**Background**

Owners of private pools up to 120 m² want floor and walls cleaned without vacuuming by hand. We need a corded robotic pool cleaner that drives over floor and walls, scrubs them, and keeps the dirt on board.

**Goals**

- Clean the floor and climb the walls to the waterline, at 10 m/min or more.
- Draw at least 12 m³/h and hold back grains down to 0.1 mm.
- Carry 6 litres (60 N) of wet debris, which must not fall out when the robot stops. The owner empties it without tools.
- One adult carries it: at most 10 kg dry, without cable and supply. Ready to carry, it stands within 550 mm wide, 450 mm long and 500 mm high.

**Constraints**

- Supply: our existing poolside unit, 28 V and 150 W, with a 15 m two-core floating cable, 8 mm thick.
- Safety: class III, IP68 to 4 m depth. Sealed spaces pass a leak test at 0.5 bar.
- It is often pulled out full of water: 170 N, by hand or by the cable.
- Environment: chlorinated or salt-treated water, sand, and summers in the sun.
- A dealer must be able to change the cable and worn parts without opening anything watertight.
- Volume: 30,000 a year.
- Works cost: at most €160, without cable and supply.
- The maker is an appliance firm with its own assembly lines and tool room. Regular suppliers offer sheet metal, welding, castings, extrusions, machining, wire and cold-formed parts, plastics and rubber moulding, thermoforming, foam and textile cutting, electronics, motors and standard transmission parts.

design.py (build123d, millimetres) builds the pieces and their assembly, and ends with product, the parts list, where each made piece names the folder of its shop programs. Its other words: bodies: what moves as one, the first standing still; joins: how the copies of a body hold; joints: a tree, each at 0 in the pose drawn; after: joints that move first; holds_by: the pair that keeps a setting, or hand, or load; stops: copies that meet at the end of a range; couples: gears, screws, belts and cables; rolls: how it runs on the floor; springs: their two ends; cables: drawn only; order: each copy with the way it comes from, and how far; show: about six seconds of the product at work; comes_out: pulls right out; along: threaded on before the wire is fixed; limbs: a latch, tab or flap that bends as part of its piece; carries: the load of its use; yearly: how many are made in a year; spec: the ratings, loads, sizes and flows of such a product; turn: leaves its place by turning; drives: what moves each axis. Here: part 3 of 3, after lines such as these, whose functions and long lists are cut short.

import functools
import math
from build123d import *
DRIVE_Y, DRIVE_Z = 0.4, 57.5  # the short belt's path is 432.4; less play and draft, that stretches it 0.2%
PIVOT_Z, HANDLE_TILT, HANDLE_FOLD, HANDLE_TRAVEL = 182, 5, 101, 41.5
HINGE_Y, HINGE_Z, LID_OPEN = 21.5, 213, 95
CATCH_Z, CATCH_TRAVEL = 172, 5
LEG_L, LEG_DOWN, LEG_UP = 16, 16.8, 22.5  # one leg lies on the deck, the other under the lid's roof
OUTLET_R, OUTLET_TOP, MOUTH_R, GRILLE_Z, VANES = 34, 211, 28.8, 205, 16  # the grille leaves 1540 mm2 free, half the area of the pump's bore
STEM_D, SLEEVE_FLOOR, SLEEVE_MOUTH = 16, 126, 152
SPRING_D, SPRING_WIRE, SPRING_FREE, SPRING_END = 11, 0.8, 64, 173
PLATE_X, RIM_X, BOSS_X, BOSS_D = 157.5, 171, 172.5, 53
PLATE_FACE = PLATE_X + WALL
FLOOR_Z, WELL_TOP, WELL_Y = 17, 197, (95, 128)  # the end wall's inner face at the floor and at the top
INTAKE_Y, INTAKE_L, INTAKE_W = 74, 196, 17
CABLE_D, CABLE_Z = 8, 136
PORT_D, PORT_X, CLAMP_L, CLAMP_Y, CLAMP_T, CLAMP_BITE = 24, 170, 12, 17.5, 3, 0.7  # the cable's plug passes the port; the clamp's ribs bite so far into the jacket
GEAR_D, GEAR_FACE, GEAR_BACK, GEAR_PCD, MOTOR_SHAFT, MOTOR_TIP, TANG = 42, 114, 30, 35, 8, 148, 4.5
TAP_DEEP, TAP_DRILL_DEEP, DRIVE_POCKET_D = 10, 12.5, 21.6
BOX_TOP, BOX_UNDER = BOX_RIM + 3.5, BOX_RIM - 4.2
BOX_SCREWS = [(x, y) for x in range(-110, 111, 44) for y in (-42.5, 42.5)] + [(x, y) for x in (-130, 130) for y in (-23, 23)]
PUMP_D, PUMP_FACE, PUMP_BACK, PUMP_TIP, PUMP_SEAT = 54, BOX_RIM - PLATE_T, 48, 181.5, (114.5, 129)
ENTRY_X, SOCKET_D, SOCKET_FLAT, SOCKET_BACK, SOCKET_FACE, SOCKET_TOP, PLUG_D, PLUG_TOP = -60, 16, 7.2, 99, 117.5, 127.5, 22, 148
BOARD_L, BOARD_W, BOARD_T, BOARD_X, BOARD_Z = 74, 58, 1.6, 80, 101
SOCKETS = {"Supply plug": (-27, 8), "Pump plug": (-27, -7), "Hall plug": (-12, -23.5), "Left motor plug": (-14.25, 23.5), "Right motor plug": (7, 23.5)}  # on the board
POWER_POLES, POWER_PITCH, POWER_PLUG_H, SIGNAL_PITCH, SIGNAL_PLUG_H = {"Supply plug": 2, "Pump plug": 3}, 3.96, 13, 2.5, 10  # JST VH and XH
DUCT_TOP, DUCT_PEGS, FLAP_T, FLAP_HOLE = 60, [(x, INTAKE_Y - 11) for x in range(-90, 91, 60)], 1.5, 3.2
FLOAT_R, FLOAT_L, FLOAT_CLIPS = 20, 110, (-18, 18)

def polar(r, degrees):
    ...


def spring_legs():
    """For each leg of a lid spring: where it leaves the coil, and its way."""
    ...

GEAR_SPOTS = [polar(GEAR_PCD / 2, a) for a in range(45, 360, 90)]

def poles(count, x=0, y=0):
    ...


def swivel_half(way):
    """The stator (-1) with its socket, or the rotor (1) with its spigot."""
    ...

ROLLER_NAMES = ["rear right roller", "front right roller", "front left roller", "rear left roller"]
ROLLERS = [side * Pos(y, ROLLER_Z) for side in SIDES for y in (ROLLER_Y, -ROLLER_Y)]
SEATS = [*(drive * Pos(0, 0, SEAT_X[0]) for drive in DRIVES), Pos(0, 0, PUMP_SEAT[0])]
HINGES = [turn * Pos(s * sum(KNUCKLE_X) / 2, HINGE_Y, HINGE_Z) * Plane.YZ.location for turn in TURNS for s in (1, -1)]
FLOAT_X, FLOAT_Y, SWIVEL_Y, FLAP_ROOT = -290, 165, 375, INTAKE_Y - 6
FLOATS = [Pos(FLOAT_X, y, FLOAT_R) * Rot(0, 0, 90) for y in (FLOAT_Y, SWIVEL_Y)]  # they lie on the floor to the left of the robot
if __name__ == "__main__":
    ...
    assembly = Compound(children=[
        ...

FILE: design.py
        FLOATS[1] * Rot(0, 90, 0) * swivel_half(1),  # Swivel rotor-1
    ])


def copies(name, *numbers):
    return [f"{name}-{n}" for n in numbers]


def upto(name, last, first=1):
    return copies(name, *range(first, last + 1))


def cloths(n):
    return [f"Inner mesh-{n}", f"Outer mesh-{n}", *upto("End mesh", 2 * n, 2 * n - 1)]


def put(names, way, travel):
    return {"put": [names] if isinstance(names, str) else names, "from": list(way), "travel": travel}


def made(material, finish, *names, **more):
    return {name: {"folder": name.lower().replace(" ", "_"), "material": material, "finish": finish, **more} for name in names}


def stainless(size, *names):
    return {name: {"bought": size, "material": "stainless steel 316", "finish": "stainless steel"} for name in names}


def tapped(spot, z0, z1):
    return {"male": False, "d": 4, "pitch": 0.7, "from": [*spot, z0], "to": [*spot, z1]}


def socket_thread(male, pitch, z0, z1):
    return {"male": male, "d": SOCKET_D, "pitch": pitch, "from": [0, 0, z0], "to": [0, 0, z1]}


def at_socket(name, across=0, along=0):
    x, y = SOCKETS[name]
    return (BOARD_X + x + along, across - y, BOARD_Z - BOARD_T - (POWER_PLUG_H if name in POWER_POLES else SIGNAL_PLUG_H)), UP


def route(d, finish, *points, on="frame"):
    return {"d": d, "finish": finish, "through": [[on, list(at), list(way)] for at, way in points]}


UP, DOWN, RIGHT, LEFT, BACK, FRONT = (0, 0, 1), (0, 0, -1), (1, 0, 0), (-1, 0, 0), (0, 1, 0), (0, -1, 0)
OUT = [(1, RIGHT), (2, LEFT)]  # each side's number, and its way outward
END = [(1, "rear", 1), (2, "front", -1)]
PRESSED = {"aside": {f"Catch-{n}": [0, -s * CATCH_TRAVEL, 0] for n, _, s in END}}
GRIP_BACK = [0, *polar(1, -HANDLE_TILT)]
DARK, BLACK, WHITE, CREAM = "#3a3b3e plastic", "#18181a plastic", "#f2f2f0 plastic", "#ece8dc plastic"
GEARMOTOR = "planetary gear motor 42 mm, 24 V 15 W, 47:1, 64 rpm, 1.6 N m, nose 20 x 9, polished shaft 8 x 34 with two flats, with Hall encoder"
MOTOR_LEADS = [(1.6, "red plastic", -2.5 * SIGNAL_PITCH, 2), (1.6, "black plastic", -1.5 * SIGNAL_PITCH, 0), (1.3, "grey plastic", SIGNAL_PITCH, -2)]  # size, colour, place along the plug, lane
SWIVEL = "sealed cable swivel with two slip rings, 28 V 8 A, IP68"
PUMP_MOTOR = "brushless motor 54 mm, 24 V 75 W, 2800 rpm, 0.25 N m, with Hall sensors and a 100 C thermal cut-out"

product = {
    "name": "Robotic pool cleaner",
    "yearly": 30000,
    "pieces": {
        **made("ASA", WHITE, "Shell", "Arm facing"),
        **made("ASA", DARK, "Lid", "Right cover", "Left cover", "Handle arm", "Front grip shell", "Rear grip shell"),
        **made("ABS", BLACK, "Tub", set=True),
        **made("ASA", BLACK, "Bridge"),
        **made("ABS", BLACK, "Handle guide", "Roller tube"),
        **made("ABS", DARK, "Side plate"),
        **made("ABS", "#c9cbcd plastic", "Pump housing"),
        **made("PC-ABS", BLACK, "Motor box", "Box cover"),
        **made("acetal (POM)", "#3aaeea plastic", "Catch"),
        **made("acetal (POM)", WHITE, "Slider", "Divider", "Roller pulley", "Drive pulley", "Pulley flange", "Drive bush", "Coupling"),
        **made("acetal (POM)", CREAM, "Hub"),

        **made("PA6-GF30", CREAM, "Impeller"),
        **made("acetal (POM)", BLACK, "Cable clamp"),
        **made("aluminium 5052-H32", "aluminium", "Motor bracket", "Heat spreader"),
        **made("PP", "#cfd0d2 plastic", "Basket", set=True),
        **made("PP", "#cfd0d2 plastic", "Cable float half"),
        **made("fabric", "#dededa plastic", "Inner mesh", "Outer mesh", "End mesh"),  # woven PP
        **made("TPE", DARK, "Screw cap"),
        **made("TPE", "#1d1d1f plastic", "Brush", "End brush"),
        **made("foam", "#414141 plastic", "Climbing ring"),  # open-cell PVA, which grips wet tiles
        **made("foam", BLACK, "Trim float"),  # this and the other floats are stiff closed-cell PE
        **made("foam", WHITE, "Grip float", "Float core"),
        **made("silicone", "#9a9c9e plastic", "Inlet flap"),
        **made("rubber EPDM", "black rubber", "Drain flap"),
        **made("stainless steel 316", "stainless steel", "Axle", "Drive shaft"),
        **made("stainless steel 316", "stainless steel", "Catch spring", "Friction spring", "Lid spring"),  # hard-drawn spring wire
        **made("FR4", "green plastic", "Control board"),
        **stainless("TAPPING 4.2x16", "Plate screw", "Shell screw", "Cover screw", "Pump motor screw"),
        **stainless("TAPPING 3.5x9.5", "Box foot screw", "Bracket screw"),
        **stainless("TAPPING 3.5x13", "Guide screw", "Flange screw", "Housing screw", "Clamp screw"),
        **stainless("TAPPING 3.5x19", "Grip screw"),
        **stainless("TAPPING 2.9x9.5", "Board screw"),
        **stainless("WOOD 4x35", "Tie screw"),  # a countersunk thread-forming screw for plastics
        **stainless("ISO7380 M4x8", "Gearmotor screw"),
        **stainless("ISO7045 M4x10", "Pulley screw", "Impeller screw"),
        **stainless("ISO4762 M5x50", "Pivot bolt"),
        **stainless("ISO7040 M5", "Pivot nut"),
        "Hinge pin": {"bought": "grooved pin ISO 8743, 4 x 30", "material": "stainless steel 316", "finish": "stainless steel", "grams": 3},
        "Friction washer": {"bought": "NYLON M12"},
        "Cable socket": {"bought": "panel socket M16, 2 poles, keyed, 10 A, IP68, with leads", "material": "PA6", "finish": BLACK, "grams": 10,
                         "threads": [socket_thread(True, 1.5, SOCKET_BACK, BOX_TOP), socket_thread(True, 1, SOCKET_FACE, SOCKET_TOP)]},
        "Cable plug": {"bought": "moulded cable plug M16, 2 poles, keyed, 10 A, IP68", "material": "PA6", "finish": BLACK, "grams": 12, "threads": [socket_thread(False, 1, SOCKET_FACE + 1, SOCKET_TOP)]},
        **stainless("ISO4035 M16x1.5", "Socket nut"),
        "Socket seal": {"bought": "ORING 18x2", "material": "rubber EPDM"},
        "Lip seal": {"bought": "radial lip seal 8 x 24 x 7, FKM, stainless spring", "material": "rubber FKM", "finish": "black rubber", "grams": 5},
        "Box gasket": {"bought": "O-ring 195 x 3, silicone", "material": "silicone", "finish": "#c8553d plastic", "grams": 5},
        "Blind grommet": {"bought": "push-in blind grommet 24", "material": "rubber EPDM", "finish": "black rubber", "grams": 3},
        "Long belt": {"bought": "timing belt 16 T10 / 780, polyurethane with polyester cord, with back cleats", "material": "TPU", "finish": "#cfc43c plastic", "grams": 52},
        "Short belt": {"bought": "timing belt 10 T5 / 430", "material": "rubber CR", "finish": "black rubber", "grams": 10},
        "Gearmotor": {"bought": GEARMOTOR, "finish": "zinc steel", "grams": 580, "threads": [tapped(spot, GEAR_FACE, GEAR_FACE - 9) for spot in GEAR_SPOTS]},
        "Gearmotor output": {"bought": GEARMOTOR, "material": "stainless steel 316", "finish": "stainless steel", "grams": 19},
        "Pump motor": {"bought": PUMP_MOTOR, "finish": "blackened steel", "grams": 800},
        "Pump rotor": {"bought": PUMP_MOTOR, "material": "stainless steel 316", "finish": "stainless steel", "grams": 52, "threads": [tapped((0, 0), PUMP_TIP, PUMP_TIP - TAP_DEEP)]},
        "Supply plug": {"bought": "JST VH header with keyed plug, 2 poles, 10 A", "material": "PA6", "finish": WHITE, "grams": 2},
        "Pump plug": {"bought": "JST VH header with keyed plug, 3 poles, 10 A", "material": "PA6", "finish": WHITE, "grams": 3},
        "Hall plug": {"bought": "JST XH header with keyed plug, 5 poles", "material": "PA6", "finish": WHITE, "grams": 1},
        "Motor plug": {"bought": "JST XH header with keyed plug, 6 poles, 3 A", "material": "PA6", "finish": WHITE, "grams": 2},
        "Left motor plug": {"bought": "JST XH header with keyed plug, 7 poles, 3 A", "material": "PA6", "finish": WHITE, "grams": 2},
        "Desiccant": {"bought": "self-adhesive silica gel sachet, 10 g", "material": "card", "finish": "#c9a26a paint", "grams": 10},
        **{name: {"bought": SWIVEL, "material": "acetal (POM)", "finish": "#cfd0d2 plastic", "grams": grams} for name, grams in (("Swivel stator", 25), ("Swivel rotor", 30))},
    },
    "bodies": {
        "frame": ["Tub-1"],
        "handle": [*(c for name in ("Handle arm", "Arm facing", "Slider", "Friction spring", "Friction washer", "Pivot bolt", "Pivot nut", "Grip float") for c in upto(name, 2)), "Front grip shell-1", "Rear grip shell-1", *upto("Grip screw", 5)],
        **{body: [f"{name}-{n}" for name in ("Roller tube", "Brush", "End brush", "Climbing ring", "Divider", "Hub", "Roller pulley")] for n, body in enumerate(ROLLER_NAMES, 1)},
        **{body: [f"{name}-{n}" for name in ("Gearmotor output", "Coupling", "Drive shaft", "Drive pulley", "Pulley flange", "Pulley screw")] for n, body in ((1, "right drive"), (2, "left drive"))},
        "impeller": ["Pump rotor-1", "Impeller-1", "Impeller screw-1"],
        "swivel": ["Swivel rotor-1"],
        **{f"{end} lid": [f"Lid-{n}"] for n, end, _ in END},
        **{f"{end} catch": [f"Catch-{n}"] for n, end, _ in END},
        **{f"{end} basket": [f"Basket-{n}", f"Inlet flap-{n}", *cloths(n)] for n, end, _ in END},
    },
    "joins": [
        *[["Tub-1", f"Drain flap-{n}", "stake"] for n in (1, 2)],
        ["Blind grommet-1", "Side plate-1", "press"],
        *[[pin, "Bridge-1", "press"] for pin in upto("Hinge pin", 4)],
        *[[f"Screw cap-{n}", "Right cover-1" if n <= 4 else "Left cover-1", "press"] for n in range(1, 9)],
        *[[f"Arm facing-{n}", f"Handle arm-{n}", "snap"] for n in (1, 2)],
        *[[f"{a}-{n}", f"{b}-{n}", "press"] for n in range(1, 5) for a, b in (("Brush", "Roller tube"), ("End brush", "Roller tube"), ("Climbing ring", "Roller tube"), ("Divider", "Roller tube"))],
        *[[f"Lip seal-{n}", "Motor box-1" if n <= 4 else "Box cover-1", "press"] for n in range(1, 7)],
        *[[f"Pulley screw-{n}", f"Drive shaft-{n}", "glue"] for n in (1, 2)],  # thread locker of a grade that can be undone, here and in the next two lines
        ["Impeller screw-1", "Pump rotor-1", "glue"],
        *[[screw, f"Gearmotor-{n}", "glue"] for n in (1, 2) for screw in upto("Gearmotor screw", 4 * n, 4 * n - 3)],
        *[[plug, "Control board-1", "solder"] for plug in ("Supply plug-1", "Pump plug-1", "Hall plug-1", "Motor plug-1", "Left motor plug-1")],
        ["Heat spreader-1", "Box cover-1", "glue"], ["Desiccant-1", "Heat spreader-1", "glue"],
        *[[block, "Tub-1", "glue"] for block in upto("Trim float", 4)],  # by a self-adhesive back; their lift bears on the shelf
        *[[f"Basket-{n}", mesh, "overmould"] for n in (1, 2) for mesh in cloths(n)],
        *[[f"Basket-{n}", f"Inlet flap-{n}", "stake"] for n in (1, 2)],
        *[[*copies("Cable float half", n, n + 1), "snap"] for n in (1, 3)],
    ],
    "joints": [
        *[{"name": name, "type": "hinge", "on": "frame", "moves": name, "at": list(place.position), "axis": RIGHT} for name, place in zip(("right drive", "left drive"), SEATS)],
        *[{"name": name, "type": "hinge", "on": "frame", "moves": name, "at": list((place * Pos(0, 0, PLATE_FACE)).position), "axis": RIGHT} for name, place in zip(ROLLER_NAMES, ROLLERS)],
        {"name": "impeller", "type": "hinge", "on": "frame", "moves": "impeller", "at": [0, 0, PUMP_SEAT[0]], "axis": UP},
        {"name": "swivel", "type": "hinge", "on": "frame", "moves": "swivel", "at": [FLOAT_X, SWIVEL_Y, FLOAT_R], "axis": BACK},
        # The handle is set by hand and kept by friction, 25 N along its slots and 0.2 N m about its pivots. One pivot may lag 50 mm behind the other, which skews it; the joint moves them together
        {"name": "handle", "type": "turn-slide", "on": "frame", "moves": "handle", "at": [0, 0, PIVOT_Z], "axis": BACK, "about": RIGHT, "holds_by": ["Slider-1", "Handle guide-1"],
         "range": {"slide": [-HANDLE_TRAVEL, HANDLE_TRAVEL], "turn": [HANDLE_TILT - HANDLE_FOLD, HANDLE_TILT + HANDLE_FOLD]}},
        *[{"name": f"{end} catch", "type": "slide", "on": "frame", "moves": f"{end} catch", "at": [0, s * SLEEVE_MOUTH, CATCH_Z], "axis": [0, -s, 0], "range": [0, CATCH_TRAVEL]} for _, end, s in END],
        *[{"name": f"{end} lid", "type": "hinge", "on": "frame", "moves": f"{end} lid", "at": [0, s * HINGE_Y, HINGE_Z], "axis": [s, 0, 0], "range": [0, LID_OPEN], "after": {f"{end} catch": CATCH_TRAVEL}} for _, end, s in END],
        *[{"name": f"{end} basket", "type": "slide", "on": "frame", "moves": f"{end} basket", "at": [0, s * INTAKE_Y, WELL_TOP], "axis": UP, "range": [0, 200], "comes_out": True, "holds_by": "hand",
           "after": {f"{end} catch": CATCH_TRAVEL, f"{end} lid": LID_OPEN, "handle.turn": s * 80}} for _, end, s in END],
    ],
    "stops": [
        *[{"joint": f"{end} catch", "at": at, "between": [f"Catch-{n}", other]} for n, end, _ in END for at, other in ((0, "Shell-1"), (CATCH_TRAVEL, "Tub-1"))],
        *[{"joint": f"{end} lid", "at": LID_OPEN, "between": [f"Lid-{n}", "Bridge-1"]} for n, end, _ in END],
        *[{"joint": "handle.slide", "at": s * HANDLE_TRAVEL, "between": ["Handle arm-1", "Handle guide-1"]} for s in (1, -1)],
    ],
    "couples": [
        {"follows": "rear right roller", "drive": "right drive", "between": ["Roller pulley-1", "Drive pulley-1"], "belt": "Short belt-1"},
        {"follows": "front right roller", "drive": "rear right roller", "between": ["Roller pulley-2", "Roller pulley-1"], "belt": "Long belt-1"},
        {"follows": "front left roller", "drive": "left drive", "between": ["Roller pulley-3", "Drive pulley-2"], "belt": "Short belt-2"},
        {"follows": "rear left roller", "drive": "front left roller", "between": ["Roller pulley-4", "Roller pulley-3"], "belt": "Long belt-2"},
    ],
    "drives": [
        *[{"joint": name, "by": [f"Gearmotor-{n}", f"Gearmotor output-{n}"], "rated": 1.6, "peak": 2, "speed": 384} for n, name in ((1, "right drive"), (2, "left drive"))],
        {"joint": "impeller", "by": ["Pump motor-1", "Pump rotor-1"], "rated": 0.25, "peak": 0.31, "speed": 16800},
    ],
    # Each side has its own motor, and it steers by skidding; the straight run is given by one wheel
    "rolls": {"along": FRONT, "wheels": [[name, f"Climbing ring-{n}"] for n, name in enumerate(ROLLER_NAMES, 1)], "driven_by": "rear right roller"},
    "limbs": [{"name": f"{end} flap", "of": f"Inlet flap-{n}", "box": [[-INTAKE_L, FLAP_ROOT, -1], [INTAKE_L, FLAP_ROOT + 30, 3]], "at": [0, s * FLAP_ROOT, DUCT_TOP + FLAP_T / 2], "axis": [s, 0, 0], "range": [0, 60]}
              for n, end, s in END],
    "springs": [*[{"copy": f"Catch spring-{n}", "from": ["frame", [0, s * SLEEVE_FLOOR, CATCH_Z]], "to": [f"{end} catch", [0, s * SPRING_END, CATCH_Z]]} for n, end, s in END],
                *[{"copy": f"Lid spring-{n}", **{key: [body, list((place * Pos(root + way * LEG_L)).position)] for key, body, (root, way) in zip(("from", "to"), ("frame", f"{end} lid"), spring_legs())}}
                  for n, (place, end) in enumerate(zip(HINGES, ("rear", "rear", "front", "front")), 1)]],
    # Rails. 28 V, 150 W from the pool-side supply box, whose button stops everything: floating cable, swivel, wet plug and socket, red lead to J1.1 and fuse F1, black lead to J1.2 and ground.
    #   The box, which holds all that is on mains, and the 15 m of cable beyond the swivel are left out
    #   5 V, 0.5 A from U2 (Hall sensors, encoders); 3.3 V, 0.1 A from U3 (controller U1, inertial sensor U4).
    # Right and left gearmotor, 0.9 A, held to 1.15 A at stall, which spares the short belt: H-bridges U5 and U6 by two cores each from J4 and J5; their encoders reach U1 by a four-core ribbon each.
    #   Their leads lie in loops beside the motors, and are plugged in with the cover standing beside the box.
    # Pump motor, 3.2 A, 4 A peak, slowed by U1 to keep all three motors within 5.2 A: MOSFET bridge Q1 to Q6 by three cores from J2; its Hall sensors reach U1 by a five-core ribbon from J3.
    "cables": [
        # One unbroken cable runs from the swivel through the core of the first float, which grips it; it is given as two lengths that meet there
        route(CABLE_D, "#1e9be0 plastic", *[((FLOAT_X, y, FLOAT_R), FRONT) for y in (SWIVEL_Y - FLOAT_L / 2 - 1, FLOAT_Y)]),
        route(CABLE_D, "#1e9be0 plastic", *[((FLOAT_X, y, FLOAT_R), FRONT) for y in (FLOAT_Y, FLOAT_Y - FLOAT_L / 2 - 1)],
              ((-276, 24, 60), (0.4, -0.65, 0.65)), ((-218, 0, 115), (0.8, 0, 0.6)), ((-195, 0, 130), (0.88, 0, 0.47)), ((-PORT_X - CLAMP_T, 0, CABLE_Z), RIGHT),
              ((1 - PLATE_X, 0, CABLE_Z), RIGHT), ((-122, 0, 155.5), (0.52, 0, 0.85)), ((ENTRY_X - 27, 0, PLUG_TOP + 27), RIGHT), ((ENTRY_X - 7.9, 0, PLUG_TOP + 19.1), (0.7, 0, -0.7)), ((ENTRY_X, 0, PLUG_TOP), DOWN)),
        route(CABLE_D, "#1e9be0 plastic", ((FLOAT_X, SWIVEL_Y + FLOAT_L / 2 + 1, FLOAT_R), BACK), ((FLOAT_X, SWIVEL_Y + 130, CABLE_D / 2), BACK), on="swivel"),
        *[route(2.2, colour, ((ENTRY_X, y, SOCKET_BACK), DOWN), ((-47, -18 + y, z + 0.5), (0.7, -0.7, 0)), ((-22, -29.6, z), RIGHT), ((22, -29.6, z), RIGHT), ((BOARD_X - 33, y - 14, 79), (0.7, 0.7, 0)),
                at_socket("Supply plug", y)) for colour, y, z in (("red plastic", -2, 85), ("black plastic", 2, 88))],
        *[lead for d, colour, x, lane in MOTOR_LEADS for lead in (
            route(d, colour, ((GEAR_BACK + 5 + lane, DRIVE_Y - 18, DRIVE_Z), FRONT), ((50, lane - 27, 46), RIGHT), ((100, lane - 27, 46), RIGHT), ((113, lane - 27, 59), UP), ((100, lane - 27, 72), LEFT),
                  at_socket("Right motor plug", along=x)),
            route(d, colour, ((lane - GEAR_BACK - 5, -DRIVE_Y - 18, DRIVE_Z), FRONT), ((-50, lane - 27, 50), LEFT), ((-85, lane - 27, 50), LEFT), ((-99, lane - 27, 64), UP), ((-85, lane - 27, 78), RIGHT),
                  ((-18, -29.5, 78 + lane), RIGHT), ((28, -29.5, 78 + lane), RIGHT), ((BOARD_X - 25 + x, -24, 78 + lane), RIGHT), at_socket("Left motor plug", along=x + SIGNAL_PITCH / 2)))],
        *[route(1.8, colour, ((math.sqrt((PUMP_D / 2) ** 2 - (8 + y) ** 2), 8 + y, 84), RIGHT), ((BOARD_X - 34.5, 7 + y, 79.8), RIGHT), at_socket("Pump plug", y))
          for colour, (_, y) in zip(("yellow plastic", "green plastic", "blue plastic"), poles(3))],
        route(1.3, "grey plastic", ((17, 21, 84), (0.8, 0.6, 0)), ((36, 26, 82), RIGHT), ((BOARD_X - 22, 24, 80), RIGHT), at_socket("Hall plug")),
    ],
    "order": [
        put("Tub-1", UP, 10),
        put(upto("Drain flap", 2), DOWN, 10), put(upto("Trim float", 2), BACK, 60), put(upto("Trim float", 4, 3), FRONT, 60),
        {"group": "motor unit", "steps": [
            put("Motor box-1", UP, 10),
            *[step for n, way in OUT for step in (
                {"group": f"drive {n}", "steps": [
                    put([f"Gearmotor-{n}", f"Gearmotor output-{n}"], UP, 10), put(f"Motor bracket-{n}", way, 130), put(upto("Gearmotor screw", 4 * n, 4 * n - 3), way, 40)]},
                {"put": [f"@drive {n}"], "path": [[-32 * way[0], 0, 0], [0, 0, 90]]}, put(upto("Bracket screw", 4 * n, 4 * n - 3), UP, 90),
                *[put(seal, way, 35) for seal in upto("Lip seal", 2 * n, 2 * n - 1)])],  # each seal goes on over a fitting sleeve, which covers the shaft's flats
            put("Box gasket-1", UP, 20),
            {"group": "control", "steps": [put("Control board-1", UP, 10), put(["Supply plug-1", "Pump plug-1", "Hall plug-1", "Motor plug-1", "Left motor plug-1"], DOWN, 20)]},
            {"group": "box top", "steps": [
                put("Box cover-1", UP, 10), put("Socket seal-1", UP, 40), put("Cable socket-1", UP, 50), put("Socket nut-1", DOWN, 30), put("Heat spreader-1", DOWN, 30),
                put(["Pump motor-1", "Pump rotor-1"], DOWN, 100), put(upto("Pump motor screw", 4), DOWN, 70), *[put(seal, UP, 75) for seal in upto("Lip seal", 6, 5)],
                put("@control", DOWN, 70), put(upto("Board screw", 4), DOWN, 70), put("Desiccant-1", DOWN, 70)]},
            put("@box top", UP, 90), put(upto("Flange screw", len(BOX_SCREWS)), UP, 60),
            put("Impeller-1", UP, 30), put("Impeller screw-1", UP, 20), put("Pump housing-1", UP, 50), put(upto("Housing screw", 4), UP, 70)]},
        put("@motor unit", UP, 200),
        put(upto("Box foot screw", 4), DOWN, 30),
        *[step for n, way in OUT for step in (
            put(f"Coupling-{n}", way, 30),
            {"group": f"side {n}", "steps": [
                put(f"Side plate-{n}", way, 10), put(f"Drive bush-{n}", way, 50), put(f"Drive shaft-{n}", [-way[0], 0, 0], 60), put(f"Drive pulley-{n}", way, 20),
                {"group": f"slider {n}", "steps": [put(f"Slider-{n}", way, 10), *[put(f"{name}-{n}", [-way[0], 0, 0], 20) for name in ("Pivot nut", "Friction spring", "Friction washer")]]},
                put(f"@slider {n}", way, 50), put(f"Handle guide-{n}", way, 50), put(upto("Guide screw", 2 * n, 2 * n - 1), way, 50)]},
            put(f"@side {n}", way, 70), put(upto("Plate screw", 6 * n, 6 * n - 5), way, 60))],
        put("Blind grommet-1", RIGHT, 40),
        put("Cable plug-1", UP, 100),  # with its cable led in through the left port
        *[put(half, LEFT, 50) for half in upto("Cable clamp", 2)], put(upto("Clamp screw", 2), LEFT, 50),
        *[step for n, way, end in ((1, RIGHT, BACK), (2, RIGHT, FRONT), (3, LEFT, FRONT), (4, LEFT, BACK)) for step in (
            {"group": f"roller {n}", "steps": [put(f"Roller tube-{n}", way, 10), put(f"Climbing ring-{n}", way, 60), put(f"End brush-{n}", way, 35),
                                               put(f"Brush-{n}", [-way[0], 0, 0], 105), put(f"Divider-{n}", [-way[0], 0, 0], 20)]},
            put(f"@roller {n}", end, 110), put(f"Hub-{n}", way, 70))],
        put(upto("Axle", 2), RIGHT, 430),
        *[step for n, way in OUT for step in (  # the axles guide the pulleys into the long belt; the short one goes on with the eccentric turned slack
            put(f"Long belt-{n}", way, 60), *[put(pulley, way, 60) for pulley in upto("Roller pulley", 2 * n, 2 * n - 1)],
            put(f"Short belt-{n}", way, 20), put(f"Pulley flange-{n}", way, 20), put(f"Pulley screw-{n}", way, 20))],
        put("Bridge-1", UP, 40),
        *[step for n, _, _ in END for step in (
            {"group": f"basket {n}", "steps": [put(cloths(n), UP, 10), put(f"Basket-{n}", UP, 10), put(f"Inlet flap-{n}", UP, 160)]}, put(f"@basket {n}", UP, 210))],
        *[put(f"{name}-{n}", [0, s, 0], 70) for n, _, s in END for name in ("Catch spring", "Catch")],
        put(upto("Lid spring", 4), UP, 30), put(upto("Lid", 2), UP, 50) | PRESSED, put(copies("Hinge pin", 1, 4), RIGHT, 70), put(copies("Hinge pin", 2, 3), LEFT, 70),
        put("Shell-1", UP, 160) | PRESSED,
        *[step for n, way in OUT for step in (
            put(upto("Shell screw", 2 * n, 2 * n - 1), way, 30), put(f"Tie screw-{n}", way, 50),
            put("Right cover-1" if n == 1 else "Left cover-1", way, 40), put(upto("Cover screw", 4 * n, 4 * n - 3), way, 40), put(upto("Screw cap", 4 * n, 4 * n - 3), way, 15),
            put(f"Handle arm-{n}", way, 60), put(f"Pivot bolt-{n}", way, 70), put(f"Arm facing-{n}", way, 30))],
        {"group": "grip", "steps": [put("Front grip shell-1", UP, 10), put(upto("Grip float", 2), GRIP_BACK, 60)]},
        put("@grip", [-v for v in GRIP_BACK], 60), put("Rear grip shell-1", GRIP_BACK, 60), put(upto("Grip screw", 5), GRIP_BACK, 60),
        put(copies("Cable float half", 2, 4), UP, 30), put("Float core-1", UP, 50), put(["Swivel stator-1", "Swivel rotor-1"], UP, 50), put(copies("Cable float half", 1, 3), UP, 30),
    ],
    "show": [
        {"move": {"impeller": 720, "rear flap": 50, "front flap": 50, "handle.slide": 30}, "seconds": 0.5},
        {"move": {"impeller": 3600, "right drive": 700, "left drive": 700}, "seconds": 2, "steady": True},
        {"move": {"rear flap": 0, "front flap": 0, "handle.turn": HANDLE_TILT - 95, "handle.slide": 0}, "seconds": 1},
        {"move": {"front catch": CATCH_TRAVEL}, "seconds": 0.3},
        {"move": {"front lid": LID_OPEN}, "seconds": 1},
        {"move": {"front basket": 190}, "seconds": 1.2},
    ],
    "carries": [{"on": [basket], "newtons": 30} for basket in upto("Basket", 2)],
    "spec": {"grams": 8700, "volts": 28, "watts": 150, "ip": 68,
             "loads": [{"on": "Front grip shell-1", "newtons": 170, "way": UP}, {"on": "Cable clamp-1", "newtons": 170, "way": LEFT}, {"in": "Motor box-1", "bar": 0.5}],  # lifted out full of water, by the grip or by the cable; the box's leak test, which is more than 4 m of water
             "flows": [{"of": "water", "bar": 0.05, "in": [0, s * INTAKE_Y, FLOOR_Z + 5], "out": [OUTLET_R - 8, 5, OUTLET_TOP - 4], "open": {f"{end} flap": 60}} for _, end, s in END]},
}
